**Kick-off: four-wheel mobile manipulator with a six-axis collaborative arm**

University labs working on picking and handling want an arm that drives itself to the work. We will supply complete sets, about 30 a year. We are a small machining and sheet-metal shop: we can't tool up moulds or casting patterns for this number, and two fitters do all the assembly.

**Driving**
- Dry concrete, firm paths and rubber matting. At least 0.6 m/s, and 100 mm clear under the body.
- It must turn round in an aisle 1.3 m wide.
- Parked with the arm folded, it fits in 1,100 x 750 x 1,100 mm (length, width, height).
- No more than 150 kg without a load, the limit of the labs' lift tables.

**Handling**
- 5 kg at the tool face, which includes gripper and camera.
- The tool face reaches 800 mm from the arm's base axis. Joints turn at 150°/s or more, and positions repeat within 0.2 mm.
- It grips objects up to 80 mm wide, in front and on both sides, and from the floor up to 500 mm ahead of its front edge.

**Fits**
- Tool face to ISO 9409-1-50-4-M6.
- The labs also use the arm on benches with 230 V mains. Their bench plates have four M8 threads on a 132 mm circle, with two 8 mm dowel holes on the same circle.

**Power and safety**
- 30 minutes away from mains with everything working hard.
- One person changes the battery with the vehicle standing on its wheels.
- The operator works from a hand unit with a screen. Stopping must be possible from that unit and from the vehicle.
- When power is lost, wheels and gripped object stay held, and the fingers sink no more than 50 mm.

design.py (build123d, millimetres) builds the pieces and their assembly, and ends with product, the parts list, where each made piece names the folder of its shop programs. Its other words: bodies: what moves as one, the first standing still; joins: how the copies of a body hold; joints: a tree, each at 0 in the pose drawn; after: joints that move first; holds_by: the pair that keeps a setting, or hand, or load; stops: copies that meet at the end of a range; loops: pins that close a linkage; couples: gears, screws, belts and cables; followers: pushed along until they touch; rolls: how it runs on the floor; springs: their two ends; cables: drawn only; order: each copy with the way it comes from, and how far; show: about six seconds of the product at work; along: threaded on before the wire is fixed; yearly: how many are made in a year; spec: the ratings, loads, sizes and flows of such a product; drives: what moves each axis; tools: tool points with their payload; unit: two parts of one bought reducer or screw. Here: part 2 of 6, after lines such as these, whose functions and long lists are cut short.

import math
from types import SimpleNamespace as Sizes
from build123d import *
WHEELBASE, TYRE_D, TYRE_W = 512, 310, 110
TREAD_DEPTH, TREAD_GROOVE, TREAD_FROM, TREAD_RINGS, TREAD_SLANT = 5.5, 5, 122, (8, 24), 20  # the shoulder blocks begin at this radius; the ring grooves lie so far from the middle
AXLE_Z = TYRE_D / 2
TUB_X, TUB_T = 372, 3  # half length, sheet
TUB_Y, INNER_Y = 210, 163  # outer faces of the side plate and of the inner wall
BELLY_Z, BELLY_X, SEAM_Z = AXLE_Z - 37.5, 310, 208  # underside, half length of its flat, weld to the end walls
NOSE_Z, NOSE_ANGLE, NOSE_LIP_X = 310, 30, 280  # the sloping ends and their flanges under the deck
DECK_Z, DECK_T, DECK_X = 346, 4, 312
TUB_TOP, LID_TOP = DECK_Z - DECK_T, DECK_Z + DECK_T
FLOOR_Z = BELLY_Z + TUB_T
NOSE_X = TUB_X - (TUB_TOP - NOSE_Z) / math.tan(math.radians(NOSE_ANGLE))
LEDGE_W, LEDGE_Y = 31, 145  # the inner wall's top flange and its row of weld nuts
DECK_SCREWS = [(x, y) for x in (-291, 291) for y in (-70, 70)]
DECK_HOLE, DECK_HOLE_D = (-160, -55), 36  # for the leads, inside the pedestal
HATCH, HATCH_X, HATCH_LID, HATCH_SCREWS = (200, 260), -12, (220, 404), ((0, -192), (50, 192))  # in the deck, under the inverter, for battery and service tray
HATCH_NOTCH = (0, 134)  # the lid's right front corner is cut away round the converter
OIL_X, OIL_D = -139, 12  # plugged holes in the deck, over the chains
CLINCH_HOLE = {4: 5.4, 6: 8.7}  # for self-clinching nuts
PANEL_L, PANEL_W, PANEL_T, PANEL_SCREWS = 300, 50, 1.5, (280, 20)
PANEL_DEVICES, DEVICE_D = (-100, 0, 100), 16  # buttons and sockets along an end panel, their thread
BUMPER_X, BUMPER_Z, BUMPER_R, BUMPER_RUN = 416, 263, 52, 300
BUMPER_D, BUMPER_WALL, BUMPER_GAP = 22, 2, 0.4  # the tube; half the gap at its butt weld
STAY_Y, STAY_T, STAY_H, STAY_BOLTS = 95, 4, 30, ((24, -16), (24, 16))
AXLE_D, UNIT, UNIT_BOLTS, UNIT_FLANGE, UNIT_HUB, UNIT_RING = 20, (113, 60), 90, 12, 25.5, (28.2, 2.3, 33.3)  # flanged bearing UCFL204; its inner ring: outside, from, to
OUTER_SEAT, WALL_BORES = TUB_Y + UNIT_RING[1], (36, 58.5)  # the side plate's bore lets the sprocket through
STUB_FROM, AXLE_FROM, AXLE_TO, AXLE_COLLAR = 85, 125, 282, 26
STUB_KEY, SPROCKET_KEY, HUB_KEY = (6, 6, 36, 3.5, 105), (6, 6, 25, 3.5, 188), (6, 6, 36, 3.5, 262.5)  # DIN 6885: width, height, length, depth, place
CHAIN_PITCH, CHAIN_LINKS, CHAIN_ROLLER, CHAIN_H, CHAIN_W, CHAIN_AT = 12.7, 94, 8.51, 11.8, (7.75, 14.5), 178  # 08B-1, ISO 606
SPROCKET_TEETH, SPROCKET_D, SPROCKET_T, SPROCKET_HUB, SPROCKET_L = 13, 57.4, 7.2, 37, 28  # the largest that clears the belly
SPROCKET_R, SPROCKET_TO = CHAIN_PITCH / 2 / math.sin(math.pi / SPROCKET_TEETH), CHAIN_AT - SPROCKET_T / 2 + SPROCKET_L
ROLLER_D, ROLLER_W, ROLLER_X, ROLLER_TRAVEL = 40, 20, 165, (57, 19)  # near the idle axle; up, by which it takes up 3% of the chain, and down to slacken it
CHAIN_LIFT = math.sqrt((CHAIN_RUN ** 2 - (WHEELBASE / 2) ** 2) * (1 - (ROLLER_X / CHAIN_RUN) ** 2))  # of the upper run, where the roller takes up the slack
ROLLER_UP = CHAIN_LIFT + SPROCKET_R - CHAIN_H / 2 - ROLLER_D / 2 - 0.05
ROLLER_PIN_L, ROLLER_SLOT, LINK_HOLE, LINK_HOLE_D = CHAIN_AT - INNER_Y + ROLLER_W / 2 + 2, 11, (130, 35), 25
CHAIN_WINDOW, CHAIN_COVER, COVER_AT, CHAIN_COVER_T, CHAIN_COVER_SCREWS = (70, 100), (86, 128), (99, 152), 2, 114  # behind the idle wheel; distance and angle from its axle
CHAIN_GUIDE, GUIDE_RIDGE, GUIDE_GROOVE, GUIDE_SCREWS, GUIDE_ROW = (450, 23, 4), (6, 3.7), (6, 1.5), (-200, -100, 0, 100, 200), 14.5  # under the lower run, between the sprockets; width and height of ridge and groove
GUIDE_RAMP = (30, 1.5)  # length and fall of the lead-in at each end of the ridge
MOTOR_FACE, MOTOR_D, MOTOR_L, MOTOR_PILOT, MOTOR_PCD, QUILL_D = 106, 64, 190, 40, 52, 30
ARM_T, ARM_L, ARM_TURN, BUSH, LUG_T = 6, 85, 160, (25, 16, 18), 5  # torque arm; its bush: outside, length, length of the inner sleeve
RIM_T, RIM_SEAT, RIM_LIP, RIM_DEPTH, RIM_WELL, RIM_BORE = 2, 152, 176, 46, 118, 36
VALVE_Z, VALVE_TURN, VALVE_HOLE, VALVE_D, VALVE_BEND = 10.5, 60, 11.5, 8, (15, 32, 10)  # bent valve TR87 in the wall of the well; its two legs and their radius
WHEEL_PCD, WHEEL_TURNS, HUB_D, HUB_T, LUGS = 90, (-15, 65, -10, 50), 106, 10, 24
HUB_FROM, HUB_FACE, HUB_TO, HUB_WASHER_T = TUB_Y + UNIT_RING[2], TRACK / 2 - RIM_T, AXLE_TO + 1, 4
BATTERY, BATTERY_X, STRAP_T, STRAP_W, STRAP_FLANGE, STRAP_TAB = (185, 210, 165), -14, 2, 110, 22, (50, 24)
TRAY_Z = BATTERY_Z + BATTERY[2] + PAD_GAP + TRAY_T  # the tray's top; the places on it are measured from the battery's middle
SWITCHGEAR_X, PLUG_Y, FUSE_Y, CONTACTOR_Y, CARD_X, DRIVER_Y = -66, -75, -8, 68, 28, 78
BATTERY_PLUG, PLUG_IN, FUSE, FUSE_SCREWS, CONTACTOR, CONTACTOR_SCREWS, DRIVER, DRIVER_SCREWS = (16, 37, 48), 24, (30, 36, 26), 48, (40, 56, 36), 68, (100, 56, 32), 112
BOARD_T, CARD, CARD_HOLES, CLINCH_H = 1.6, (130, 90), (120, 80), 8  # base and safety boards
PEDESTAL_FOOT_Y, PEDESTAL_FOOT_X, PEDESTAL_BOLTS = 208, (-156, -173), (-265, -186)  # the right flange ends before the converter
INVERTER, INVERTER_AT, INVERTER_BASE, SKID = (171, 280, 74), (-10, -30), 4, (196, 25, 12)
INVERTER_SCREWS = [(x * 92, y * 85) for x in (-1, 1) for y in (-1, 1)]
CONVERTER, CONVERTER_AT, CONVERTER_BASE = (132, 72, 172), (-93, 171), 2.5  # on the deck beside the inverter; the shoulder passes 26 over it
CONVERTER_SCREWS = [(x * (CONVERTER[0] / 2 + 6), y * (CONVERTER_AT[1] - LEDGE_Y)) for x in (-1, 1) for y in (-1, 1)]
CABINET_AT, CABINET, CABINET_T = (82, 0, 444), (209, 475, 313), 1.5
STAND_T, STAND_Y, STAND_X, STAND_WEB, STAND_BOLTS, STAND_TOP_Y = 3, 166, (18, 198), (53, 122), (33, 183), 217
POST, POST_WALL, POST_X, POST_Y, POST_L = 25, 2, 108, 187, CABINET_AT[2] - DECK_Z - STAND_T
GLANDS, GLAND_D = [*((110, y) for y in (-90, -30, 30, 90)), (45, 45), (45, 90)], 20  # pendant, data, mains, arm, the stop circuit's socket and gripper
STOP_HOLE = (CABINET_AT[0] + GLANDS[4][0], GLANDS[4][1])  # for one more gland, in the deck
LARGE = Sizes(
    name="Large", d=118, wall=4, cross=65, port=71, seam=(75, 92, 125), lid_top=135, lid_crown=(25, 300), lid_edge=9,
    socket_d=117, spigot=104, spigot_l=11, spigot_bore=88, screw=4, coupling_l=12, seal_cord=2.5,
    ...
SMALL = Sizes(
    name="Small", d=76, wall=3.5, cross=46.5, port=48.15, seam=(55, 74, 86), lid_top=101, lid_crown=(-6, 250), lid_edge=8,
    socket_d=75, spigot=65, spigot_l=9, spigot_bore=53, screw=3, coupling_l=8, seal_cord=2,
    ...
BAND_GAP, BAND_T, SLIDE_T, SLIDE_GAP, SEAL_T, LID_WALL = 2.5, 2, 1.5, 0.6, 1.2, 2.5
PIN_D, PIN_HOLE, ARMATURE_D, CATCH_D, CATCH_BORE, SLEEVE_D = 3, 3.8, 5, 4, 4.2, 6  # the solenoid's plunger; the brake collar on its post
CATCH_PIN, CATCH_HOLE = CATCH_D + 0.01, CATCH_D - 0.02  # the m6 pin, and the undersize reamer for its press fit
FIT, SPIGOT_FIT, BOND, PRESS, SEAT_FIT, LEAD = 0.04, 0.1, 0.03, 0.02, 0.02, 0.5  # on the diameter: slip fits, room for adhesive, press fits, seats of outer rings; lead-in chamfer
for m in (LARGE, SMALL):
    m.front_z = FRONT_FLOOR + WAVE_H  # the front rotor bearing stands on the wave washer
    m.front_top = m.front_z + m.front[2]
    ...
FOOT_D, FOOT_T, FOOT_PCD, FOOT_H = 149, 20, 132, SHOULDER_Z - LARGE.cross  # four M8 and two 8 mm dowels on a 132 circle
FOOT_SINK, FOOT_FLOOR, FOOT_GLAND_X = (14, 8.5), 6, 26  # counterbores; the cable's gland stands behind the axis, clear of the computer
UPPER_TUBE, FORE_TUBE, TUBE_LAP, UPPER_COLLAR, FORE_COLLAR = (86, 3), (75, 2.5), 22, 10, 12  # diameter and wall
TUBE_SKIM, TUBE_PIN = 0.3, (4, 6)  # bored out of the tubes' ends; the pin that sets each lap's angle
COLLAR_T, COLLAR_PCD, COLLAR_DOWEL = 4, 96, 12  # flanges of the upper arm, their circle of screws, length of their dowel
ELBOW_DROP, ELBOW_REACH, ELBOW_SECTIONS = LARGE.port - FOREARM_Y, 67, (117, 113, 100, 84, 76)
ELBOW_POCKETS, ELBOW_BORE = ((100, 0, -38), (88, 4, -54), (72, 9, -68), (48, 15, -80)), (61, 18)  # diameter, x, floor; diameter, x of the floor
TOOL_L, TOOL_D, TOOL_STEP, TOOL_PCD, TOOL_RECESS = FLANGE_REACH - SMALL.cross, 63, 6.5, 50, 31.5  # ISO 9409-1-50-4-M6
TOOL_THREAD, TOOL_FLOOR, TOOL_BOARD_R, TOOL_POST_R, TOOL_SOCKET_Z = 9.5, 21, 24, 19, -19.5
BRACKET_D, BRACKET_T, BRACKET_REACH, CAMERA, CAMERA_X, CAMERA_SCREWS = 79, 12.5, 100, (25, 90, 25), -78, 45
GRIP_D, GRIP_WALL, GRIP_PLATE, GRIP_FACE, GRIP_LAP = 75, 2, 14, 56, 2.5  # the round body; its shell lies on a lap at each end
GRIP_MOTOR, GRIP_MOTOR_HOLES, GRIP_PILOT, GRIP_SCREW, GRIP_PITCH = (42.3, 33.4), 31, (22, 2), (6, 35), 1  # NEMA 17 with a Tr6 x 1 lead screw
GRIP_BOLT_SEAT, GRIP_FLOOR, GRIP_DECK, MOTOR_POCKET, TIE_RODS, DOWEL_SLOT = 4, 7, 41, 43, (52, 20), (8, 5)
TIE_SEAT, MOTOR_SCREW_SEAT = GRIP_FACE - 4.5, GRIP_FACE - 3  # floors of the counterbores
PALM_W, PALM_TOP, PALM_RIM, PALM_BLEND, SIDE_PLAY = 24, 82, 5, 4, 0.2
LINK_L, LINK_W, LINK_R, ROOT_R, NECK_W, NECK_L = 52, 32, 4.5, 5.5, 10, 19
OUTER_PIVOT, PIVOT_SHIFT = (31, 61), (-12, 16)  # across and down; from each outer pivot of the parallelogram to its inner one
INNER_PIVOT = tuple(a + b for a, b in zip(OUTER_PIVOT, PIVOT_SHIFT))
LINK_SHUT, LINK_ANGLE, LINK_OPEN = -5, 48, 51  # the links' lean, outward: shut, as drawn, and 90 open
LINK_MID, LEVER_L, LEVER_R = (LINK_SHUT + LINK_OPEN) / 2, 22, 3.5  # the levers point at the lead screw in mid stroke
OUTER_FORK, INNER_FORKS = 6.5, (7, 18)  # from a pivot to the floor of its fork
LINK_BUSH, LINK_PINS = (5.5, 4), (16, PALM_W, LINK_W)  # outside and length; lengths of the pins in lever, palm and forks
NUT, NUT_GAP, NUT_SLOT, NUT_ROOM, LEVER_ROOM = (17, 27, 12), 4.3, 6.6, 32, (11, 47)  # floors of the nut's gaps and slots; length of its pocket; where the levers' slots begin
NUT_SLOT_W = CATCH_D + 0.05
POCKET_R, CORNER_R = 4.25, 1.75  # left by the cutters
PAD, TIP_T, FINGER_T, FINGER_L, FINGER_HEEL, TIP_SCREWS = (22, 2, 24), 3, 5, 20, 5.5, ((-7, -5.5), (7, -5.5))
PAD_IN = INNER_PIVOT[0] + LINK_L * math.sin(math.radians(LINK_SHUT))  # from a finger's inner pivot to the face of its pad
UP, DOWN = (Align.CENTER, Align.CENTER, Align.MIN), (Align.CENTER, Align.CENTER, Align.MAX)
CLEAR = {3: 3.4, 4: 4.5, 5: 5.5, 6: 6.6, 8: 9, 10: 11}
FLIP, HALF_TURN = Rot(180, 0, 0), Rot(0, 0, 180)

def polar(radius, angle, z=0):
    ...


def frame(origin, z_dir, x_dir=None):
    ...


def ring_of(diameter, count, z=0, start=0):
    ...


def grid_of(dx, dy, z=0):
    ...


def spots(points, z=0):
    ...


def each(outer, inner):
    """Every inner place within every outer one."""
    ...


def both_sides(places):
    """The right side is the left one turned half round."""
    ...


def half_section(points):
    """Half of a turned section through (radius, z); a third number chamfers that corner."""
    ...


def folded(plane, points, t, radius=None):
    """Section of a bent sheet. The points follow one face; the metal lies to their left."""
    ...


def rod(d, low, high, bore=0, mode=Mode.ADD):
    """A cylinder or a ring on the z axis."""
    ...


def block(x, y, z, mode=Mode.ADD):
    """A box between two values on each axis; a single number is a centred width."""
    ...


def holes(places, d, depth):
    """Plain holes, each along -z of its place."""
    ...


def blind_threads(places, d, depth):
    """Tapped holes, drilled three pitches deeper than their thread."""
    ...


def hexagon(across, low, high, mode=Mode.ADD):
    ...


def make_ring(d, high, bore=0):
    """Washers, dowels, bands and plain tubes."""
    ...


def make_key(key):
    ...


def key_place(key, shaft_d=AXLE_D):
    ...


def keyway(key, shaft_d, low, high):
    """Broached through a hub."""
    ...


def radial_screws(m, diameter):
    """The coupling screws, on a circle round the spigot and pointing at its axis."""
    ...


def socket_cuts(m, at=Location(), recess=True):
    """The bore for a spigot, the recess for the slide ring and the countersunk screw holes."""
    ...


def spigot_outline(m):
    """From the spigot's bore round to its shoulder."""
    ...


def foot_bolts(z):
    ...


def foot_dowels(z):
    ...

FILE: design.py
def make_foot():
    r, low = LARGE.socket_d / 2, -FOOT_H
    with BuildPart() as foot:
        revolve(half_section([(0, low), (FOOT_D / 2, low, LEAD), (FOOT_D / 2, low + FOOT_T, LEAD), (r, low + FOOT_T), (r, 0), (48, 0), (48, low + FOOT_FLOOR), (0, low + FOOT_FLOOR)]), Axis.Z)
        socket_cuts(LARGE)
        holes(foot_bolts(low + FOOT_T), 8.5, FOOT_T)
        holes(foot_bolts(low + FOOT_T), *FOOT_SINK)
        holes(foot_dowels(low + FOOT_T), 8, FOOT_T)
        holes(Pos(FOOT_GLAND_X, 0, low + FOOT_FLOOR), GLAND_D, FOOT_FLOOR)
    return foot.part


def lap_radius(tube):
    return tube[0] / 2 - tube[1] + TUBE_SKIM - SPIGOT_FIT / 2


def tube_lap(tube, shoulder):
    """From the shoulder, up the lap that the tube is bonded on, to the bore."""
    r = lap_radius(tube)
    return [(r, shoulder), (r, shoulder + TUBE_LAP, 1), (r - 3, shoulder + TUBE_LAP)]


def lap_pin(tube, shoulder, side=1):
    """On the tube's skin, on the vehicle's right side, halfway up the lap."""
    return frame((side * tube[0] / 2, 0, shoulder + TUBE_LAP / 2), (side, 0, 0))


def tube_pins(tube, length):
    return [lap_pin(tube, z) for z in (0, length - TUBE_LAP)]


def make_arm_tube(tube, length):
    """Both ends are bored to fit their laps; two pin holes in line set the joints' axes parallel."""
    outside, bore, seat, deep = tube[0] / 2, tube[0] / 2 - tube[1], lap_radius(tube) + SPIGOT_FIT / 2, TUBE_LAP + 1
    with BuildPart() as part:
        revolve(half_section([(seat, 0, LEAD), (outside, 0), (outside, length), (seat, length, LEAD), (seat, length - deep), (bore, length - deep), (bore, deep), (seat, deep)]), Axis.Z)
        holes(tube_pins(tube, length), TUBE_PIN[0], tube[1] + 1)
    return part.part


def collar_screws(z):
    return ring_of(COLLAR_PCD, 8, z)


def collar_dowel(z):
    return Pos(polar(COLLAR_PCD / 2, 15, z))


def make_port_ring():
    """Stays in the joint's socket and gives the upper arm's flange its threads, its pilot and its dowel."""
    m = LARGE
    with BuildPart() as ring:
        revolve(half_section([*spigot_outline(m), (m.spigot_bore / 2, 0, LEAD)]), Axis.Z)
        holes([*collar_screws(0), collar_dowel(0)], m.screw, m.spigot_l)
        holes(radial_screws(m, m.spigot), m.screw, (m.spigot - m.spigot_bore) / 2 + 0.3)
    return ring.part


def make_upper_collar():
    m, bore, neck, pilot = LARGE, lap_radius(UPPER_TUBE) - 3, UPPER_TUBE[0] / 2 + 1, (LARGE.spigot_bore - FIT) / 2
    with BuildPart() as collar:
        revolve(half_section([(bore, -4), (pilot, -4, LEAD), (pilot, 0), (m.socket_d / 2, 0), (m.socket_d / 2, COLLAR_T, 1), (neck, COLLAR_T), (neck, UPPER_COLLAR, 1),
                              *tube_lap(UPPER_TUBE, UPPER_COLLAR)]), Axis.Z)
        holes(collar_screws(COLLAR_T), CLEAR[m.screw], COLLAR_T)
        holes(collar_dowel(COLLAR_T), m.screw + SEAT_FIT, COLLAR_T)
        holes(lap_pin(UPPER_TUBE, UPPER_COLLAR), TUBE_PIN[0], 8)
    return collar.part


def make_fore_collar():
    m, bore = SMALL, lap_radius(FORE_TUBE) - 3
    with BuildPart() as collar:
        revolve(half_section([*spigot_outline(m), (m.gear_d / 2 - 0.2, 0), (m.gear_d / 2 - 0.2, BAND_GAP), (FORE_TUBE[0] / 2, BAND_GAP), (FORE_TUBE[0] / 2, FORE_COLLAR, 0.3),
                              *tube_lap(FORE_TUBE, FORE_COLLAR), (bore, 5), (m.spigot_bore / 2, 5)]), Axis.Z)
        holes(lap_pin(FORE_TUBE, FORE_COLLAR, -1), TUBE_PIN[0], 8)
        holes(radial_screws(m, m.spigot), m.screw, (m.spigot - m.spigot_bore) / 2 + 0.3)
    return collar.part


ELBOW_MOUTH = frame((ELBOW_REACH, 0, -ELBOW_DROP), (1, 0, 0), (0, 0, 1))


def elbow_bend():
    """A quarter turn that narrows from the joint's diameter to the forearm's."""
    steps, hub = len(ELBOW_SECTIONS) - 1, Vector(ELBOW_REACH - 2, 0, -LARGE.slide_w)  # the sections fan out round the hub
    throat = hub.X - ELBOW_SECTIONS[0] / 2  # radius of the inner corner
    ways = [Vector(-1, 0, 0).rotate(Axis.Y, -90 * k / steps) for k in range(steps + 1)]
    with BuildPart() as bend:
        for way, d in zip(ways, ELBOW_SECTIONS):
            with BuildSketch(Plane(origin=hub + way * (throat + d / 2), x_dir=-way, z_dir=way.cross(Vector(0, 1, 0)))):
                Circle(d / 2)
        sweep(path=Edge.make_three_point_arc(*(hub + way * throat for way in ways[::steps // 2])), multisection=True)
    return bend.part


def elbow_skin():
    with BuildPart() as skin:
        add(elbow_bend())
        rod(LARGE.recess_d, -LARGE.slide_w, 0)
        with Locations(ELBOW_MOUTH * Pos(0, 0, -2)):
            Cylinder(ELBOW_SECTIONS[-1] / 2, 2, align=UP)
            Cylinder(lap_radius(FORE_TUBE), TUBE_LAP + 2, align=UP)
    return skin.part


def make_elbow():
    with BuildPart() as elbow:
        add(elbow_skin())
        chamfer(elbow.faces().sort_by(Axis.X)[-1].edges(), 1)
        for d, x, floor in ELBOW_POCKETS:
            holes(Pos(x, 0), d, -floor)
        holes(ELBOW_MOUTH * Pos(0, 0, TUBE_LAP), ELBOW_BORE[0], ELBOW_REACH + TUBE_LAP - ELBOW_BORE[1])
        holes(ELBOW_MOUTH * lap_pin(FORE_TUBE, 0), TUBE_PIN[0], 9)
        socket_cuts(LARGE, recess=False)
    return elbow.part


TOOL_FACE = Pos(0, 0, -TOOL_L) * FLIP
TOOL_DOWEL = TOOL_FACE * Pos(TOOL_PCD / 2, 0)
TOOL_SOCKET = frame((0, SMALL.socket_d / 2, TOOL_SOCKET_Z), (0, 1, 0))


def tool_bolts(z=0):
    return ring_of(TOOL_PCD, 4, z, 45)


def tool_posts(z):
    return ring_of(2 * TOOL_POST_R, 2, z)


def make_tool_flange():
    r, step = SMALL.socket_d / 2, TOOL_STEP - TOOL_L
    with BuildPart() as flange:
        revolve(half_section([(0, 6 - TOOL_L), (TOOL_RECESS / 2, 6 - TOOL_L), (TOOL_RECESS / 2, -TOOL_L, LEAD), (TOOL_D / 2, -TOOL_L, LEAD), (TOOL_D / 2, step), (r, step, LEAD),
                              (r, 0), (30, 0), (30, -TOOL_FLOOR), (0, -TOOL_FLOOR)]), Axis.Z)
        socket_cuts(SMALL)
        blind_threads(each(TOOL_FACE, tool_bolts()), 6, TOOL_THREAD)
        with Locations(TOOL_DOWEL):
            add(Solid.revolve(half_section([(0, 0), (3, 0), (3, -7), (2.9, -7), (2.9, -7.5), (0, -9.2)]), 360, Axis.Z), mode=Mode.SUBTRACT)
        blind_threads(tool_posts(-TOOL_FLOOR), 3, 7)
        with Locations(TOOL_SOCKET):
            add(Solid.revolve(half_section([(0, 1), (4, 1), (4, -10), (3.5, -10), (3.5, -12), (0, -14.1)]), 360, Axis.Z), mode=Mode.SUBTRACT)
    return flange.part


def make_tool_board():
    """Supply and inputs of the M8 tool socket."""
    with BuildPart() as board:
        rod(2 * TOOL_BOARD_R, 0, BOARD_T)
        holes(tool_posts(BOARD_T), 3.2, BOARD_T)
    return board.part


def make_tool_socket():
    with BuildPart() as socket:
        hexagon(10, 0, 3)
        rod(8, -7, 3)
        rod(9.5, 3, 11)  # its cap
    return socket.part


def make_cable_tie(tube):
    """Round a tube, with the two tool cables in its eye."""
    eye = tube / 2 + 5
    with BuildPart() as tie:
        with BuildSketch():
            Circle(tube / 2 + 1.2)
            with Locations((eye, 0)):
                Circle(6.4)
            with Locations((eye + 7, 0)):
                Rectangle(5, 6)
            with Locations((eye, 0)):
                Circle(5.2, mode=Mode.SUBTRACT)
            Circle(tube / 2, mode=Mode.SUBTRACT)
        extrude(amount=2.2, both=True)
    return tie.part


# ---------------------------------------------------------------- Camera and gripper: z runs from the tool flange's face toward the finger tips
BRACKET_CLAMP = frame((7, -44.5, 0), (1, 0, 0))


def make_camera_bracket():
    """A slit collar on the tool flange, with an arm for the camera. It ends short of the gripper plate's shoulder, so that the plate seats on the flange alone."""
    top = -TOOL_STEP
    with BuildPart() as bracket:
        with BuildSketch(Plane.XY.offset(top)):
            Circle(BRACKET_D / 2)
            with Locations((CAMERA_X - 2, 0)):
                RectangleRounded(2 * (BRACKET_REACH + CAMERA_X - 2), CAMERA_SCREWS + 25, 6)
            with Locations((CAMERA_X / 2, 0)):
                Rectangle(-CAMERA_X, 50)
            with Locations((0, -40)):
                RectangleRounded(14, 20, 2)  # clamp lug
            Circle(TOOL_D / 2 + 0.15, mode=Mode.SUBTRACT)
        extrude(amount=BRACKET_T)
        with BuildSketch(Plane.XZ):
            Polygon((-BRACKET_D / 2, top + BRACKET_T), (-120, top + BRACKET_T), (-120, top + 9), (-60, top + 9), align=None)
        extrude(amount=50, both=True, mode=Mode.SUBTRACT)
        block(1.5, (-55, 0), 30, Mode.SUBTRACT)
        holes(BRACKET_CLAMP, CLEAR[4], 14)
        holes(camera_screws(), CLEAR[3], BRACKET_T)
    return bracket.part


def camera_screws():
    return [Pos(CAMERA_X, y * CAMERA_SCREWS / 2, -TOOL_STEP) * FLIP for y in (-1, 1)]


def make_camera():
    """Depth camera on its two mounting bosses, lenses toward +z."""
    wide, long, high = CAMERA
    with BuildPart() as camera:
        with BuildSketch(Plane.XY.offset(4)):
            SlotOverall(long, wide, rotation=90)
        extrude(amount=high - 3, taper=6)
        with Locations(*[(0, y * CAMERA_SCREWS / 2) for y in (-1, 1)]):
            Cylinder(6, 4, align=UP)
            Cylinder(1.5, 6, align=UP, mode=Mode.SUBTRACT)
        holes(spots([(0, y) for y in (-32, -18, 4, 30)], high + 1), 9, 1)
    return camera.part


GRIP_LAP_D = GRIP_D - 2 * GRIP_WALL - 0.7
GRIP_CABLE = frame((0, GRIP_D / 2, GRIP_PLATE + 6), (0, 1, 0))


def dowel_slot():
    """The flange's dowel only sets the angle; the pilot centres the plate."""
    with BuildSketch() as slot, Locations((TOOL_PCD / 2, 0)):
        SlotOverall(DOWEL_SLOT[0], 6 + FIT)
    return slot.face()


def gripper_plate_section():
    pilot, lap, step = (TOOL_RECESS - FIT) / 2, GRIP_LAP_D / 2, GRIP_PLATE - GRIP_LAP
    return half_section([(0, -4), (pilot, -4, LEAD), (pilot, 0), (TOOL_D / 2, 0, LEAD), (TOOL_D / 2, TOOL_STEP), (GRIP_D / 2, TOOL_STEP, LEAD), (GRIP_D / 2, step),
                         (lap, step), (lap, GRIP_PLATE, LEAD), (0, GRIP_PLATE)])


def make_gripper_plate():
    """Mates with ISO 9409-1-50-4-M6; its neck carries half of the camera collar, and the motor's back lies in its pocket."""
    with BuildPart() as plate:
        revolve(gripper_plate_section(), Axis.Z)
        with BuildSketch(Plane.XY.offset(GRIP_FLOOR)):
            RectangleRounded(MOTOR_POCKET, MOTOR_POCKET, POCKET_R)
        extrude(amount=GRIP_PLATE, mode=Mode.SUBTRACT)
        extrude(dowel_slot(), DOWEL_SLOT[1], dir=(0, 0, 1), mode=Mode.SUBTRACT)
        holes(tool_bolts(GRIP_PLATE), CLEAR[6], GRIP_PLATE)
        holes(tool_bolts(GRIP_PLATE), 11, GRIP_PLATE - GRIP_BOLT_SEAT)
        holes(grid_of(*TIE_RODS, GRIP_PLATE), 4, GRIP_PLATE)
    return plate.part


def make_gripper_shell():
    with BuildPart() as shell:
        rod(GRIP_D, GRIP_PLATE - GRIP_LAP, GRIP_DECK + GRIP_LAP, GRIP_D - 2 * GRIP_WALL)
        holes(GRIP_CABLE, 6, 4)
    return shell.part


def grip_motor_screws(z):
    return grid_of(GRIP_MOTOR_HOLES, GRIP_MOTOR_HOLES, z)


def make_grip_motor():
    """Stepper motor, from its face; its own bearings take the lead screw's thrust."""
    side, long = GRIP_MOTOR
    with BuildPart() as motor:
        block(side, side, (-long, 0))
        chamfer(motor.edges().filter_by(Axis.Z), 4)
        rod(GRIP_PILOT[0] - FIT, 0, GRIP_PILOT[1])
        holes(Pos(0, 0, GRIP_PILOT[1]), GRIP_SCREW[0] + 0.05, long)
        holes(grip_motor_screws(0), 3, 4.5)
    return motor.part


def make_grip_shaft():
    """The motor's shaft is the lead screw."""
    with BuildPart() as shaft:
        revolve(half_section([(0, 3 - GRIP_MOTOR[1]), (GRIP_SCREW[0] / 2, 3 - GRIP_MOTOR[1]), (GRIP_SCREW[0] / 2, GRIP_SCREW[1], LEAD), (0, GRIP_SCREW[1])]), Axis.Z)
    return shaft.part


def across(point, x=0):
    """A pivot of the linkage, seen from +x."""
    return frame((x, *point), (1, 0, 0), (0, 1, 0))


def nut_height(angle):
    """Where the nut's middle stands when the links lean by this angle."""
    return OUTER_PIVOT[1] + LEVER_L * math.sin(math.radians(angle - LINK_MID))


LEVER_EYE = tuple(polar(LEVER_L, 180 + LINK_MID))[:2]
OUTER_LINK, INNER_LINK = (Pos(0, *pivot) * Rot(-LINK_ANGLE, 0, 0) for pivot in (OUTER_PIVOT, INNER_PIVOT))
PIN_WINDOW = tuple((OUTER_LINK * Pos(0, *LEVER_EYE)).position)[1:]
NUT_FLOOR = nut_height(LINK_OPEN) + NUT[2] / 2


def palm_slope():
    """The two ends of the palm's slanting edge, which runs past both pivots."""
    way = Vector(PIVOT_SHIFT).normalized()
    through = Vector(OUTER_PIVOT) + way.rotate(Axis.Z, -90) * PALM_RIM
    return [tuple(through + way * ((z - through.Y) / way.Y))[:2] for z in (GRIP_FACE + PALM_BLEND, PALM_TOP)]


def lever_slot():
    with BuildSketch() as slot, Locations((0, LEVER_ROOM[0])):
        RectangleRounded(NECK_W + SIDE_PLAY, GRIP_D / 2, POCKET_R, align=(Align.CENTER, Align.MIN))
    return slot.face()


def gripper_body_section():
    r, lap = GRIP_D / 2, GRIP_LAP_D / 2
    return half_section([(0, GRIP_DECK), (lap, GRIP_DECK, LEAD), (lap, GRIP_DECK + GRIP_LAP), (r, GRIP_DECK + GRIP_LAP), (r, PALM_TOP), (0, PALM_TOP)])


def make_gripper_body():
    """Carries the motor on one side and the four pivots in its palm; the nut slides in its pocket, and stops on the floor when the fingers are open."""
    r, half, (low, high) = GRIP_D / 2, (PALM_W - SIDE_PLAY) / 2, palm_slope()
    with BuildPart() as body:
        revolve(gripper_body_section(), Axis.Z)
        with BuildSketch(Plane.XZ), Locations((half + r, GRIP_FACE + r), (-half - r, GRIP_FACE + r)):
            RectangleRounded(GRIP_D, GRIP_D, PALM_BLEND)
        extrude(amount=GRIP_D, both=True, mode=Mode.SUBTRACT)
        with BuildSketch(Plane.YZ):
            Polygon(low, (low[0], high[1]), high, align=None)
            mirror(about=Plane.YZ)
        extrude(amount=r, both=True, mode=Mode.SUBTRACT)
        with BuildSketch(Plane.XY.offset(GRIP_DECK)):
            RectangleRounded(NUT[0], NUT_ROOM, POCKET_R)
        extrude(amount=NUT_FLOOR - GRIP_DECK, mode=Mode.SUBTRACT)
        for side in both_sides(Pos(0, 0, LEVER_ROOM[1])):
            extrude(side * lever_slot(), PALM_TOP, dir=(0, 0, 1), mode=Mode.SUBTRACT)
        rod(GRIP_PILOT[0], GRIP_DECK, GRIP_DECK + GRIP_PILOT[1] + 0.5, mode=Mode.SUBTRACT)
        holes(both_sides([across(OUTER_PIVOT, half), across(INNER_PIVOT, half)]), CATCH_HOLE, PALM_W)
        holes(both_sides(across(PIN_WINDOW, half)), CLEAR[4], half)  # the lever's pin is pressed in through here
        holes(grip_motor_screws(GRIP_FACE), CLEAR[3], GRIP_FACE)
        holes(grip_motor_screws(PALM_TOP), 6, PALM_TOP - MOTOR_SCREW_SEAT)
        holes(grid_of(*TIE_RODS, GRIP_FACE), CLEAR[4], GRIP_FACE)
        holes(grid_of(*TIE_RODS, GRIP_FACE), 8, GRIP_FACE - TIE_SEAT)
    return body.part


def nut_outline():
    with BuildSketch() as outline:
        RectangleRounded(NUT[0] - SIDE_PLAY, NUT[1], 2)
    return outline.face()


def nut_gap():
    with BuildSketch() as gap, Locations((0, NUT_GAP)):
        RectangleRounded(NECK_W + 2 * SIDE_PLAY, NUT[1] / 2, CORNER_R, align=(Align.CENTER, Align.MIN))
    return gap.face()


def make_gripper_nut():
    """Greased. Each lever's eye lies in a gap, and its pin runs in the slot across it; the pocket keeps the nut from turning."""
    high = NUT[2] / 2
    with BuildPart() as nut:
        extrude(nut_outline(), high, both=True)
        for side in (1, -1):
            extrude(Rot(0, 0, 90 - 90 * side) * nut_gap(), high, both=True, mode=Mode.SUBTRACT)
            block(NUT[0], (side * NUT_SLOT, side * NUT[1]), NUT_SLOT_W, Mode.SUBTRACT)
        holes(Pos(0, 0, high), GRIP_SCREW[0], NUT[2])
    return nut.part


def taper(a, ra, b, rb):
    """The outline round two eyes."""
    a, b = Vector(a), Vector(b)
    way, lean = (b - a).normalized(), math.degrees(math.acos((ra - rb) / (b - a).length))
    left, right = (way.rotate(Axis.Z, side * lean) for side in (1, -1))
    with BuildSketch() as outline:
        with BuildLine():
            ThreePointArc(a + left * ra, a - way * ra, a + right * ra)
            Line(a + right * ra, b + right * rb)
            ThreePointArc(b + right * rb, b + way * rb, b + left * rb)
            Line(b + left * rb, a + left * ra)
        make_face()
    return outline.face()


def outer_link_outline():
    arms = [taper((0, 0), ROOT_R, (0, LINK_L), LINK_R), taper((0, 0), ROOT_R, LEVER_EYE, LEVER_R)]
    with BuildSketch() as outline:
        add(arms)
        fillet(outline.vertices().sort_by_distance((-ROOT_R, ROOT_R))[0], ROOT_R)
    return Plane.YZ * outline.face()


def make_outer_link():
    """From its pivot along z: a neck in the palm's slot, then a wide back that ends in a fork round the finger. Its lever reaches in to the nut."""
    half, shoulder = LINK_W / 2, (LINK_W - PALM_W) / 2
    with BuildPart() as link:
        extrude(outer_link_outline(), half, both=True)
        with BuildSketch(Plane.XZ):
            Polygon((NECK_W / 2, -LINK_L), (half, -LINK_L), (half, NECK_L + shoulder), (PALM_W / 2, NECK_L), (NECK_W / 2, NECK_L), align=None)
            mirror(about=Plane.YZ)
        extrude(amount=LINK_L, both=True, mode=Mode.SUBTRACT)
        block(PALM_W, LINK_L, (LINK_L - OUTER_FORK, 2 * LINK_L), Mode.SUBTRACT)
        holes(link_eyes(half), LINK_BUSH[0], LINK_W)
        holes(across(LEVER_EYE, half), CATCH_HOLE, LINK_W)
    return link.part


def link_eyes(x):
    return [across((0, z), x) for z in (0, LINK_L)]


def inner_link_outline():
    return Plane.YZ * taper((0, 0), LINK_R, (0, LINK_L), LINK_R)


def make_inner_link():
    """Forked round palm and finger; it keeps the pad parallel."""
    with BuildPart() as link:
        extrude(inner_link_outline(), LINK_W / 2, both=True)
        for floor, end in ((INNER_FORKS[0], -LINK_L), (LINK_L - INNER_FORKS[1], 2 * LINK_L)):
            block(PALM_W, LINK_L, (floor, end), Mode.SUBTRACT)
        holes(link_eyes(LINK_W / 2), LINK_BUSH[0], LINK_W)
    return link.part


FINGER_FACE, FINGER_EYE = PAD[1] + TIP_T - PAD_IN, tuple(-v for v in PIVOT_SHIFT)
FINGER_TIP = frame((0, FINGER_FACE - TIP_T, FINGER_L - PAD[2] / 2), (0, 1, 0), (1, 0, 0))


def tip_screws():
    return each(FINGER_TIP, spots(TIP_SCREWS, TIP_T + FINGER_T))


def make_finger_tip():
    """Carries the pad, so that a worn one is changed with two screws."""
    with BuildPart() as tip:
        with BuildSketch():
            RectangleRounded(PAD[0], PAD[2], 1)
        extrude(amount=TIP_T)
        holes(spots(TIP_SCREWS, TIP_T), 3, TIP_T)
    return tip.part


def finger_outline():
    """About its inner pivot: the seat of the tip, and an arm out to the outer pivot."""
    eye, back, top = Vector(FINGER_EYE), FINGER_FACE + FINGER_T, FINGER_L - PAD[2]
    way = eye.normalized()
    out = way.rotate(Axis.Z, 90) * LINK_R
    flank = lambda side, z: side * out + way * ((z - side * out.Y) / way.Y)
    with BuildSketch() as outline:
        with BuildLine():
            Polyline(eye + out, flank(1, FINGER_HEEL), (back, FINGER_HEEL), (back, FINGER_L), (FINGER_FACE, FINGER_L), (FINGER_FACE, top), flank(-1, top), eye - out)
            ThreePointArc(eye - out, eye + way * LINK_R, eye + out)
        make_face()
        for corner, r in (((back, FINGER_HEEL), POCKET_R), (flank(-1, top), POCKET_R), (flank(1, FINGER_HEEL), 2), ((back, FINGER_L), 2)):
            fillet(outline.vertices().sort_by_distance(corner)[0], r)
    return Plane.YZ * outline.face()


def finger_eyes(x):
    return [across(eye, x) for eye in ((0, 0), FINGER_EYE)]


def make_finger():
    half = (PALM_W - SIDE_PLAY) / 2
    with BuildPart() as finger:
        extrude(finger_outline(), half, both=True)
        holes(finger_eyes(half), CATCH_HOLE, PALM_W)
        holes(tip_screws(), CLEAR[3], FINGER_T)
    return finger.part


def make_link_pin(length):
    """ISO 8734, from its leading end."""
    r, lead = CATCH_D / 2, 0.63
    with BuildPart() as pin:
        revolve(half_section([(0, 0), (r - lead * math.tan(math.radians(15)), 0), (r, lead), (r, length), (0, length)]), Axis.Z)
        fillet(pin.edges().filter_by(GeomType.CIRCLE).sort_by(Axis.Z)[-1], 0.08 * CATCH_D)
    return pin.part


def make_link_bush():
    return make_ring(LINK_BUSH[0] + FIT, LINK_BUSH[1], CATCH_D + 0.05)


# ---------------------------------------------------------------- Tub: one weldment, built about the floor's middle
INSIDE_Y = TUB_Y - TUB_T
SIDE = frame((0, 0, AXLE_Z), (0, -1, 0), (1, 0, 0))  # the left side's axle line, z pointing outward
AXLES = [Pos(-WHEELBASE / 2, 0), Pos(WHEELBASE / 2, 0)]  # on a side: the motor's axle, the chain's axle
PANEL = Pos((TUB_X + NOSE_X) / 2, 0, (NOSE_Z + TUB_TOP) / 2) * Rot(0, NOSE_ANGLE, 0) * Rot(0, 0, 90)
STAYS = [frame((TUB_X, y, BUMPER_Z), (1, 0, 0), (0, y, 0)) for y in (-STAY_Y, STAY_Y)]
MOTOR = SIDE * AXLES[0] * Pos(0, 0, MOTOR_FACE)
ARM_EYE = Rot(0, 0, ARM_TURN) * Pos(ARM_L, 0)
ROLLER = Pos(ROLLER_X, ROLLER_UP)
COVER = SIDE * AXLES[1] * Rot(0, 0, COVER_AT[1]) * Pos(COVER_AT[0], 0, TUB_Y)  # on the side plate
GUIDE_PLACE = Pos(0, -CHAIN_AT, FLOOR_Z)
HATCH_PLACE, TRAY_PLACE = Pos(HATCH_X, 0, DECK_Z), Pos(BATTERY_X, 0, TRAY_Z)
OIL_HOLES = spots([(OIL_X, -CHAIN_AT), (-OIL_X, CHAIN_AT)], DECK_Z)
STAND_PLACES = [Pos(CABINET_AT[0] + CABINET[0] / 2 + 3.5, 0, DECK_Z) * turn for turn in (Rot(), HALF_TURN)]


def mount_screws(z):
    return ring_of(UNIT_BOLTS, 2, z)


def bay_screws(z):
    """Both wheel drivers, the main fuse and the contactor, on the service tray."""
    switchgear = [(SWITCHGEAR_X, y + side * span / 2) for y, span in ((FUSE_Y, FUSE_SCREWS), (CONTACTOR_Y, CONTACTOR_SCREWS)) for side in (-1, 1)]
    return each(Pos(CARD_X, 0), grid_of(DRIVER_SCREWS, 2 * DRIVER_Y, z)) + spots(switchgear, z)


def card_posts(z):
    return each(Pos(CARD_X, 0), grid_of(*CARD_HOLES, z))


def guide_screws(z):
    return spots([(x, -GUIDE_ROW) for x in GUIDE_SCREWS], z)


def chain_cover_screws(z):
    return ring_of(CHAIN_COVER_SCREWS, 2, z, 90)


def ledge_screws(z):
    """Pedestal and cabinet stands are screwed through the deck to the inner walls' flanges."""
    along = [*PEDESTAL_BOLTS, *(CABINET_AT[0] + x for x in STAND_BOLTS)]
    return spots([(x, y) for x in along for y in (-LEDGE_Y, LEDGE_Y)], z)


def wall_holes(z):
    """On the left inner wall; the turned copy needs the others, and room for the tips of the converter's screws."""
    along = {side * round(p.position.X) for p in ledge_screws(z) for side in (-1, 1)} | {-round(p.position.X) for p in converter_screws(z)}
    return spots([(x, -LEDGE_Y) for x in sorted(along)], z)


def make_belly():
    rise = TUB_X - BELLY_X
    line = [(-TUB_X, SEAM_Z), (-TUB_X, BELLY_Z + rise), (-BELLY_X, BELLY_Z), (BELLY_X, BELLY_Z), (TUB_X, BELLY_Z + rise), (TUB_X, SEAM_Z)]
    with BuildPart() as belly:
        extrude(folded(Plane.XZ, line, TUB_T), INSIDE_Y, both=True)
        holes(both_sides(each(GUIDE_PLACE, guide_screws(0))), 3, TUB_T)
    return belly.part


def end_wall_bolts():
    return each(STAYS, spots(STAY_BOLTS)) + spots(DECK_SCREWS[-2:], TUB_TOP)

def make_end_wall():
    with BuildPart() as wall:
        extrude(folded(Plane.XZ, [(TUB_X, SEAM_Z), (TUB_X, NOSE_Z), (NOSE_X, TUB_TOP), (NOSE_LIP_X, TUB_TOP)], TUB_T), INSIDE_Y, both=True)
        with BuildSketch(Plane(PANEL)):
            RectangleRounded(250, 28, 5)  # behind the end panel
        extrude(amount=-TUB_T, mode=Mode.SUBTRACT)
        for side in (-1, 1):
            block((0, NOSE_LIP_X + 22), (side * (INNER_Y - LEDGE_W - 4), side * TUB_Y), (NOSE_Z, DECK_Z), Mode.SUBTRACT)  # the chains go in here
        holes(each(PANEL, grid_of(*PANEL_SCREWS)), 3, TUB_T)
        holes(end_wall_bolts(), CLEAR[6], TUB_T)
    return wall.part


def make_side_plate():
    half = [(BELLY_X, BELLY_Z), (TUB_X, BELLY_Z + TUB_X - BELLY_X), (TUB_X, NOSE_Z), (NOSE_X, TUB_TOP)]
    with BuildPart() as plate:
        with BuildSketch(Plane.XZ.offset(INSIDE_Y)) as outline:
            Polygon(*half, *[(-x, z) for x, z in half[::-1]], align=None)
            fillet(outline.vertices(), 2 * TUB_T)
        extrude(amount=TUB_T)
        holes(each(SIDE, each(AXLES, Pos(0, 0, TUB_Y))), WALL_BORES[1], TUB_T)
        holes(each(SIDE, each(AXLES, mount_screws(TUB_Y))), CLEAR[10], TUB_T)
        with BuildSketch(Plane(COVER)):
            RectangleRounded(*CHAIN_WINDOW, 15)  # the chain is joined and tensioned here, with the idle wheel off
        extrude(amount=-TUB_T, mode=Mode.SUBTRACT)
        holes(each(COVER, chain_cover_screws(0)), 4, TUB_T)
    return plate.part


def make_chain_cover():
    """Closes the side plate's window, behind the idle wheel's tyre."""
    with BuildPart() as cover:
        with BuildSketch():
            RectangleRounded(*CHAIN_COVER, 28)
        extrude(amount=CHAIN_COVER_T)
        holes(chain_cover_screws(CHAIN_COVER_T), CLEAR[4], CHAIN_COVER_T)
    return cover.part


def make_inner_wall():
    """With the side plate it makes the chain's channel; the axles run through both."""
    end, shoulder, flange = TUB_X - TUB_T, NOSE_Z - 12, NOSE_LIP_X - 2
    half = [(BELLY_X - 3, FLOOR_Z), (end, FLOOR_Z + end - BELLY_X + 3), (end, shoulder), (flange, shoulder), (flange, TUB_TOP + 1)]
    with BuildPart() as wall:
        extrude(folded(Plane.YZ, [(LEDGE_W - INNER_Y, TUB_TOP), (-INNER_Y, TUB_TOP), (-INNER_Y, FLOOR_Z)], TUB_T), end, both=True)
        with BuildSketch(Plane.XZ):
            Polygon(*half, *[(-x, z) for x, z in half[::-1]], align=None)
        extrude(amount=TUB_Y, mode=Mode.INTERSECT)
        with BuildSketch(Plane(SIDE).offset(INNER_Y)):
            with Locations((-150, 100), (45, 100)):
                RectangleRounded(170, 90, 15)  # for weight
            with Locations(ROLLER * Pos(0, (ROLLER_TRAVEL[0] - ROLLER_TRAVEL[1]) / 2)):
                RectangleRounded(ROLLER_SLOT, sum(ROLLER_TRAVEL) + ROLLER_SLOT, 0.5)  # keeps the square neck of the roller's screw from turning
            with Locations(LINK_HOLE):
                Circle(LINK_HOLE_D / 2)  # room behind the chain for its connecting link
        extrude(amount=-TUB_T, mode=Mode.SUBTRACT)
        holes(each(SIDE, each(AXLES, Pos(0, 0, INNER_Y))), WALL_BORES[0], TUB_T)
        holes(each(SIDE, each(AXLES, mount_screws(INNER_Y))), CLEAR[10], TUB_T)
        holes(wall_holes(TUB_TOP), CLEAR[6], TUB_T)
    return wall.part


def converter_screws(z):
    return each(Pos(*CONVERTER_AT), spots(CONVERTER_SCREWS, z))


def inverter_screws(z):
    return each(Pos(*INVERTER_AT), spots(INVERTER_SCREWS, z))


def hatch_screws(z):
    return spots(HATCH_SCREWS, DECK_Z + z)


def post_places(z):
    return spots([(CABINET_AT[0] + POST_X, y) for y in (-POST_Y, POST_Y)], z)


def make_deck():
    with BuildPart() as deck:
        with BuildSketch(Plane.XY.offset(TUB_TOP)):
            RectangleRounded(2 * DECK_X, 2 * TUB_Y, 3)
            with Locations((HATCH_X, 0)):
                RectangleRounded(*HATCH, 5, mode=Mode.SUBTRACT)
        extrude(amount=DECK_T)
        holes(ledge_screws(DECK_Z) + spots(DECK_SCREWS, DECK_Z), CLEAR[6], DECK_T)
        holes(Pos(*DECK_HOLE, DECK_Z), DECK_HOLE_D, DECK_T)
        holes(converter_screws(DECK_Z), 4, DECK_T)
        holes(Pos(*STOP_HOLE, DECK_Z), GLAND_D + 0.3, DECK_T)
        holes(OIL_HOLES, OIL_D, DECK_T)
        holes(post_places(DECK_Z) + hatch_screws(0), CLINCH_HOLE[6], DECK_T)
    return deck.part


def make_hatch_lid():
    """Carries the inverter. With its two screws out and the inverter's leads off it slides off to the left, and the service tray lies open from above."""
    with BuildPart() as lid:
        with BuildSketch(Plane(HATCH_PLACE)) as outline:
            Rectangle(*HATCH_LID)
            with Locations(HATCH_NOTCH):
                Rectangle(*HATCH_LID, align=(Align.MAX, Align.MIN), mode=Mode.SUBTRACT)
            fillet(outline.vertices(), 3)
        extrude(amount=DECK_T)
        holes(hatch_screws(DECK_T), CLEAR[6], DECK_T)
        holes(inverter_screws(LID_TOP), 4, DECK_T)
    return lid.part


def make_grommet(hole, panel, bore, lip):
    with BuildPart() as grommet:
        rod(hole + 2 * lip, -panel - 1.5, 1.5, bore)
        rod(hole + 2 * lip, -panel, 0, hole, Mode.SUBTRACT)
    return grommet.part


def make_blind_grommet(hole, panel, lip):
    with BuildPart() as plug:
        add(make_grommet(hole, panel, hole - 3, lip))
        rod(hole, 0.7, 1.5)
    return plug.part


def make_end_panel():
    with BuildPart() as panel:
        with BuildSketch():
            RectangleRounded(PANEL_L, PANEL_W, 5)
        extrude(amount=PANEL_T)
        holes(grid_of(*PANEL_SCREWS, PANEL_T), CLEAR[3], PANEL_T)
        holes(spots([(x, 0) for x in PANEL_DEVICES], PANEL_T), DEVICE_D + 0.3, PANEL_T)
    return panel.part


def make_bumper():
    """One tube, bent to a loop whose ends meet in the middle of the lower run."""
    r, x = BUMPER_R, BUMPER_RUN / 2
    with BuildPart() as bumper:
        with BuildLine() as path:
            Line((BUMPER_GAP, -r), (x, -r))
            ThreePointArc((x, -r), (x + r, 0), (x, r))
            Line((x, r), (-x, r))
            ThreePointArc((-x, r), (-x - r, 0), (-x, -r))
            Line((-x, -r), (-BUMPER_GAP, -r))
        with BuildSketch(Plane((BUMPER_GAP, -r, 0), z_dir=(1, 0, 0))):
            Circle(BUMPER_D / 2)
            Circle(BUMPER_D / 2 - BUMPER_WALL, mode=Mode.SUBTRACT)
        sweep(path=path.wire())
    return bumper.part


def make_bumper_stay():
    """An upright between the bumper's two runs, on an arm with a bolted foot."""
    out = BUMPER_X - TUB_X
    with BuildPart() as stay:
        extrude(folded(Plane.XZ, [(0, out + 9), (0, 0), (36, 0)], STAY_T), BUMPER_R, both=True)
        with BuildSketch(Plane.YZ):
            with Locations((0, 7)):
                Rectangle(54, 14)
            with Locations((0, out / 2)):
                Rectangle(STAY_H, out)
            with Locations((0, out - 8)):
                Rectangle(2 * BUMPER_R - 8, 16)
            with Locations((0, out)):
                Rectangle(2 * BUMPER_R - BUMPER_D, 18)
            with Locations((-BUMPER_R, out), (BUMPER_R, out)):
                Circle(BUMPER_D / 2, mode=Mode.SUBTRACT)
        extrude(amount=40, mode=Mode.INTERSECT)
        holes(spots(STAY_BOLTS, STAY_T), CLEAR[6], STAY_T)
    return stay.part


# ---------------------------------------------------------------- Running gear: z runs outward along the axle
def make_flange_bearing():
    """The housing, in the sizes of UCFL204, with its outer ring, which swivels into line with the axle; it stands on its wall at z = 0."""
    long, wide = UNIT
    with BuildPart() as unit:
        with BuildSketch():
            Circle(wide / 2)
            with Locations(*mount_screws(0)):
                Circle((long - UNIT_BOLTS) / 2)
            make_hull()
        extrude(amount=UNIT_FLANGE)
        revolve(half_section([(0, UNIT_FLANGE), (wide / 2 - 2, UNIT_FLANGE), (wide / 2 - 2.4, UNIT_HUB, 1), (0, UNIT_HUB)]), Axis.Z)
        revolve(half_section([(0, 0), (26, 0), (26, 4), (20, 6.5), (UNIT_RING[0] / 2 + 0.05, 6.5), (UNIT_RING[0] / 2 + 0.05, UNIT_HUB - 2), (20, UNIT_HUB - 2), (20, UNIT_HUB), (0, UNIT_HUB)]), Axis.Z, mode=Mode.SUBTRACT)
        holes(mount_screws(UNIT_FLANGE), 12, UNIT_FLANGE)
    return unit.part


def side_screw(radius, z, turn=90):
    """A set screw that points at the axle."""
    return frame(polar(radius, turn, z), polar(1, turn))


def ring_screw(radius):
    return side_screw(radius, UNIT_RING[2] - 4.8)


def make_flange_bearing_ring():
    outside, low, high = UNIT_RING
    with BuildPart() as ring:
        revolve(half_section([(AXLE_D / 2, low, LEAD), (outside / 2, low, LEAD), (outside / 2, high, LEAD), (AXLE_D / 2, high, LEAD)]), Axis.Z)
        holes(ring_screw(outside / 2), 6, 5)
    return ring.part


def axle_keys(driven):
    return [SPROCKET_KEY, HUB_KEY, *([STUB_KEY] if driven else [])]


def make_axle(driven):
    """From inside: stub for the gearmotor, inner bearing, sprocket, collar, outer bearing, hub.
    The hub clamps the outer bearing against the collar; the inner bearing is locked wherever its wall puts it."""
    r, low, collar = AXLE_D / 2 - 0.01, STUB_FROM if driven else AXLE_FROM, AXLE_COLLAR / 2
    with BuildPart() as axle:
        revolve(half_section([(0, low), (r, low, 1), (r, SPROCKET_TO), (collar, SPROCKET_TO, LEAD), (collar, OUTER_SEAT, LEAD), (r, OUTER_SEAT), (r, AXLE_TO, 1), (0, AXLE_TO)]), Axis.Z)
        for key in axle_keys(driven):
            with Locations(key_place(key)):
                add(make_key(key), mode=Mode.SUBTRACT)
        blind_threads([Pos(0, 0, AXLE_TO)], 10, 20)
    return axle.part


def wheel_bolts(z):
    return ring_of(WHEEL_PCD, 3, z)


def make_hub():
    bore, pilot = AXLE_D / 2, RIM_BORE / 2 - 0.15
    with BuildPart() as hub:
        revolve(half_section([(bore, HUB_FROM, LEAD), (20, HUB_FROM, 1), (20, HUB_FACE - HUB_T), (HUB_D / 2, HUB_FACE - HUB_T, 1), (HUB_D / 2, HUB_FACE, 1),
                              (pilot, HUB_FACE), (pilot, HUB_TO, 1), (bore, HUB_TO)]), Axis.Z)
        keyway(HUB_KEY, 2 * bore, HUB_FROM, HUB_TO)
        holes(wheel_bolts(HUB_FACE), 8, HUB_T)
    return hub.part


RIM_LINE = [(0, 0), (RIM_WELL / 2, 0), (RIM_WELL / 2 + 2, 22), (RIM_SEAT / 2 - RIM_T - 0.5, 26), (RIM_SEAT / 2 - RIM_T, RIM_DEPTH - 2), (RIM_LIP / 2 - 4, RIM_DEPTH - 0.5), (RIM_LIP / 2, RIM_DEPTH + 4)]


def valve_place():
    """On the hollow side of the well's wall; z points toward the axle, x along the wall and out of the dish."""
    foot, shoulder = (Vector(r, 0, z + RIM_T) for r, z in RIM_LINE[1:3])
    along = (shoulder - foot).normalized()
    return Rot(0, 0, VALVE_TURN) * frame(foot + along * VALVE_Z, along.rotate(Axis.Y, -90), along)


def rim_section():
    """The line is that of the dish's hollow side."""
    return folded(Plane.XZ, [(r, z + RIM_T) for r, z in RIM_LINE[::-1]], RIM_T, 4)


def make_rim_half():
    """Two of these are welded back to back, all round the groove of the well; the tyre is levered on over the lip, and the wheel bolts carry no air pressure."""
    with BuildPart() as rim:
        revolve(rim_section(), Axis.Z)
        holes(Pos(0, 0, RIM_T), RIM_BORE, RIM_T)
        holes(wheel_bolts(RIM_T), CLEAR[8], RIM_T)
        holes(valve_place(), VALVE_HOLE, RIM_T + 1)  # plugged in the inner half
    return rim.part


def make_inner_tube():
    """Lies between rim and tyre; its bent valve passes the well's wall and stands free in the dish, with room for an air chuck."""
    half, (reach, rise, bend) = [(65.5, 18), (78, 22), (80, 31), (109, 48), (139, 24)], VALVE_BEND
    with BuildPart() as tube:
        with BuildSketch(Plane.XZ) as section:
            Polygon(*half, *[(r, -z) for r, z in half[::-1]], align=None)
            fillet(section.vertices(), 4)
            offset(amount=-1.5, mode=Mode.SUBTRACT)
        revolve(axis=Axis.Z)
        with Locations(valve_place() * Pos(0, 0, -6.5)):
            Cylinder(VALVE_HOLE / 2 - 0.25, 9, align=UP)  # rubber foot
        for d, start, end, mode in ((VALVE_D, 0, rise, Mode.ADD), (3, -8, rise - 5, Mode.SUBTRACT)):  # the stem, and its bore up to core and cap
            with BuildLine(mode=Mode.PRIVATE) as stem:
                FilletPolyline((0, 0, start), (0, 0, reach), (end, 0, reach), radius=bend)
            with BuildSketch(Plane(valve_place()).offset(start)):
                Circle(d / 2)
            sweep(path=valve_place() * stem.wire(), mode=mode)
    return tube.part


def tread_grooves():
    """One pitch of the cross grooves: slanted and staggered from row to row on the crown, straight down each shoulder, with a notch between them."""
    r, w, (inner, outer), half = TYRE_D / 2, TYRE_W / 2, TREAD_RINGS, 180 / LUGS
    rows = [([(r + 2, -inner), (r - 4.5, -inner), (r - 4.5, inner), (r + 2, inner)], TREAD_SLANT, 0)]
    for side in (1, -1):
        for points, slant, turn in (([(r + 2, inner), (r - 4.5, inner), (r - 7, outer), (r + 2, outer)], -TREAD_SLANT, half),
                                    ([(r + 2, outer), (r - 7, outer), (r - 18, 42), (TREAD_FROM - 4, w - 1), (TREAD_FROM - 4, w + 2), (r + 2, w + 2)], 0, 0),
                                    ([(r - 12, w - 5), (r - 21, w - 7), (TREAD_FROM - 4, w - 1), (TREAD_FROM - 4, w + 2), (r - 12, w + 2)], 0, half)):
            rows.append(([(x, side * z) for x, z in points], slant, turn))
    grooves = []
    for points, slant, turn in rows:
        middle = (0, 0, (points[0][1] + points[-1][1]) / 2)
        grooves.append(Rot(0, 0, turn) * extrude(half_section(points), TREAD_GROOVE / 2, both=True, mode=Mode.PRIVATE).rotate(Axis(middle, (1, 0, 0)), slant))
    return grooves


def make_tyre():
    """13 x 5.00-6 with a block tread, about its middle plane."""
    r, w, seat, bead = TYRE_D / 2, TYRE_W / 2, RIM_SEAT / 2 + 0.3, RIM_DEPTH - 2.6
    with BuildPart() as tyre:
        with BuildSketch(Plane.XZ):
            with BuildLine():
                for side in (1, -1):
                    Polyline((seat, side * 32), (seat, side * bead), (RIM_LIP / 2 + 1, side * (bead + 2)))
                    ThreePointArc((RIM_LIP / 2 + 1, side * (bead + 2)), (r - 45, side * (w - 2)), (TREAD_FROM, side * (w - 3)))
                    Line((TREAD_FROM, side * (w - 3)), (TREAD_FROM + 2, side * w))
                    ThreePointArc((TREAD_FROM + 2, side * w), (r - 13, side * 45), (r - 4, side * 29))
                    Line((seat, side * 32), (RIM_LIP / 2 + 4, side * 38))
                    ThreePointArc((RIM_LIP / 2 + 4, side * 38), (r - 42, side * (w - 7)), (r - 14, side * 24))
                ThreePointArc((r - 4, -29), (r, 0), (r - 4, 29))
                Line((r - 14, -24), (r - 14, 24))
            make_face()
            with Locations(*[(r - TREAD_DEPTH - z / 10, side * z) for z in TREAD_RINGS for side in (1, -1)]):
                Rectangle(2 * TREAD_DEPTH, TREAD_GROOVE, align=(Align.MIN, Align.CENTER), mode=Mode.SUBTRACT)
        revolve(axis=Axis.Z)
        for side in (1, -1):
            revolve(half_section([(x, side * z) for x, z in ((95, w - 8), (100, w - 6), (99, w - 2.5), (96, w - 3))]), Axis.Z)  # rib that guards the rim
        grooves = tread_grooves()
        with PolarLocations(0, LUGS, start_angle=90 / LUGS):
            add(grooves, mode=Mode.SUBTRACT)
    return tyre.part


def sprocket_screw(radius):
    return side_screw(radius, SPROCKET_TO - 10)


def make_sprocket():
    low, high, tip, seat = CHAIN_AT - SPROCKET_T / 2, CHAIN_AT + SPROCKET_T / 2, SPROCKET_D / 2, 0.505 * CHAIN_ROLLER
    with BuildPart() as sprocket:
        revolve(half_section([(AXLE_D / 2, low, LEAD), (tip, low, 1.6), (tip, high, 1.6), (SPROCKET_HUB / 2, high), (SPROCKET_HUB / 2, SPROCKET_TO, 1), (AXLE_D / 2, SPROCKET_TO, LEAD)]), Axis.Z)
        with BuildSketch(Plane.XY.offset(low)), PolarLocations(SPROCKET_R, SPROCKET_TEETH):
            Circle(seat)
            Polygon((-1.7, -3.9), (4, -6.6), (4, 6.6), (-1.7, 3.9), align=None)  # flanks
        extrude(amount=SPROCKET_T, mode=Mode.SUBTRACT)
        keyway(SPROCKET_KEY, AXLE_D, low, SPROCKET_TO)
        holes(sprocket_screw(SPROCKET_HUB / 2), 6, 7)
    return sprocket.part


def chain_line(radius):
    """Round both sprockets and over the tension roller."""
    corners = Wire.make_polygon([(-WHEELBASE / 2, 0), (WHEELBASE / 2, 0), (ROLLER_X, CHAIN_LIFT)])
    return corners.offset_2d(radius, kind=Kind.ARC)


def make_chain():
    """The plates of each side as one band, and rollers on the free runs only."""
    (inside, outside), line = CHAIN_W, chain_line(SPROCKET_R)
    pins = [p for p in line.positions([k / CHAIN_LINKS for k in range(CHAIN_LINKS)]) if abs(p.X) < WHEELBASE / 2 - 2 * CHAIN_PITCH]
    band = Face(chain_line(SPROCKET_R + CHAIN_H / 2), [chain_line(SPROCKET_R - CHAIN_H / 2)])
    with BuildPart() as chain:
        for z in (CHAIN_AT - outside / 2, CHAIN_AT + inside / 2):
            extrude(Pos(0, 0, z) * band, (outside - inside) / 2, dir=(0, 0, 1))
        with Locations(*[(p.X, p.Y, CHAIN_AT) for p in pins]):
            Cylinder(CHAIN_ROLLER / 2, inside)
    return chain.part


def make_chain_guide():
    """The lower run's rollers ride on its ridge, which keeps the plates off the belly when that run is slack. About the chain's middle plane, on the tub's floor."""
    (long, wide, high), ridge = CHAIN_GUIDE, GUIDE_RIDGE[0] / 2
    half = [(long / 2 - GUIDE_RAMP[0], GUIDE_RIDGE[1]), (long / 2, GUIDE_RIDGE[1] - GUIDE_RAMP[1]), (long / 2, high)]
    with BuildPart() as guide:
        block(long, (ridge, ridge - wide), (0, high))
        with BuildSketch(Plane.XZ):
            Polygon(*half, *[(-x, z) for x, z in half[::-1]], align=None)
        extrude(amount=ridge, both=True, mode=Mode.SUBTRACT)
        block(long, (-ridge, -ridge - GUIDE_GROOVE[0]), (GUIDE_GROOVE[1], high), Mode.SUBTRACT)
        with Locations(*guide_screws(high)):
            CounterSinkHole(CLEAR[3] / 2, 1.12 * 3, counter_sink_angle=90)
    return guide.part
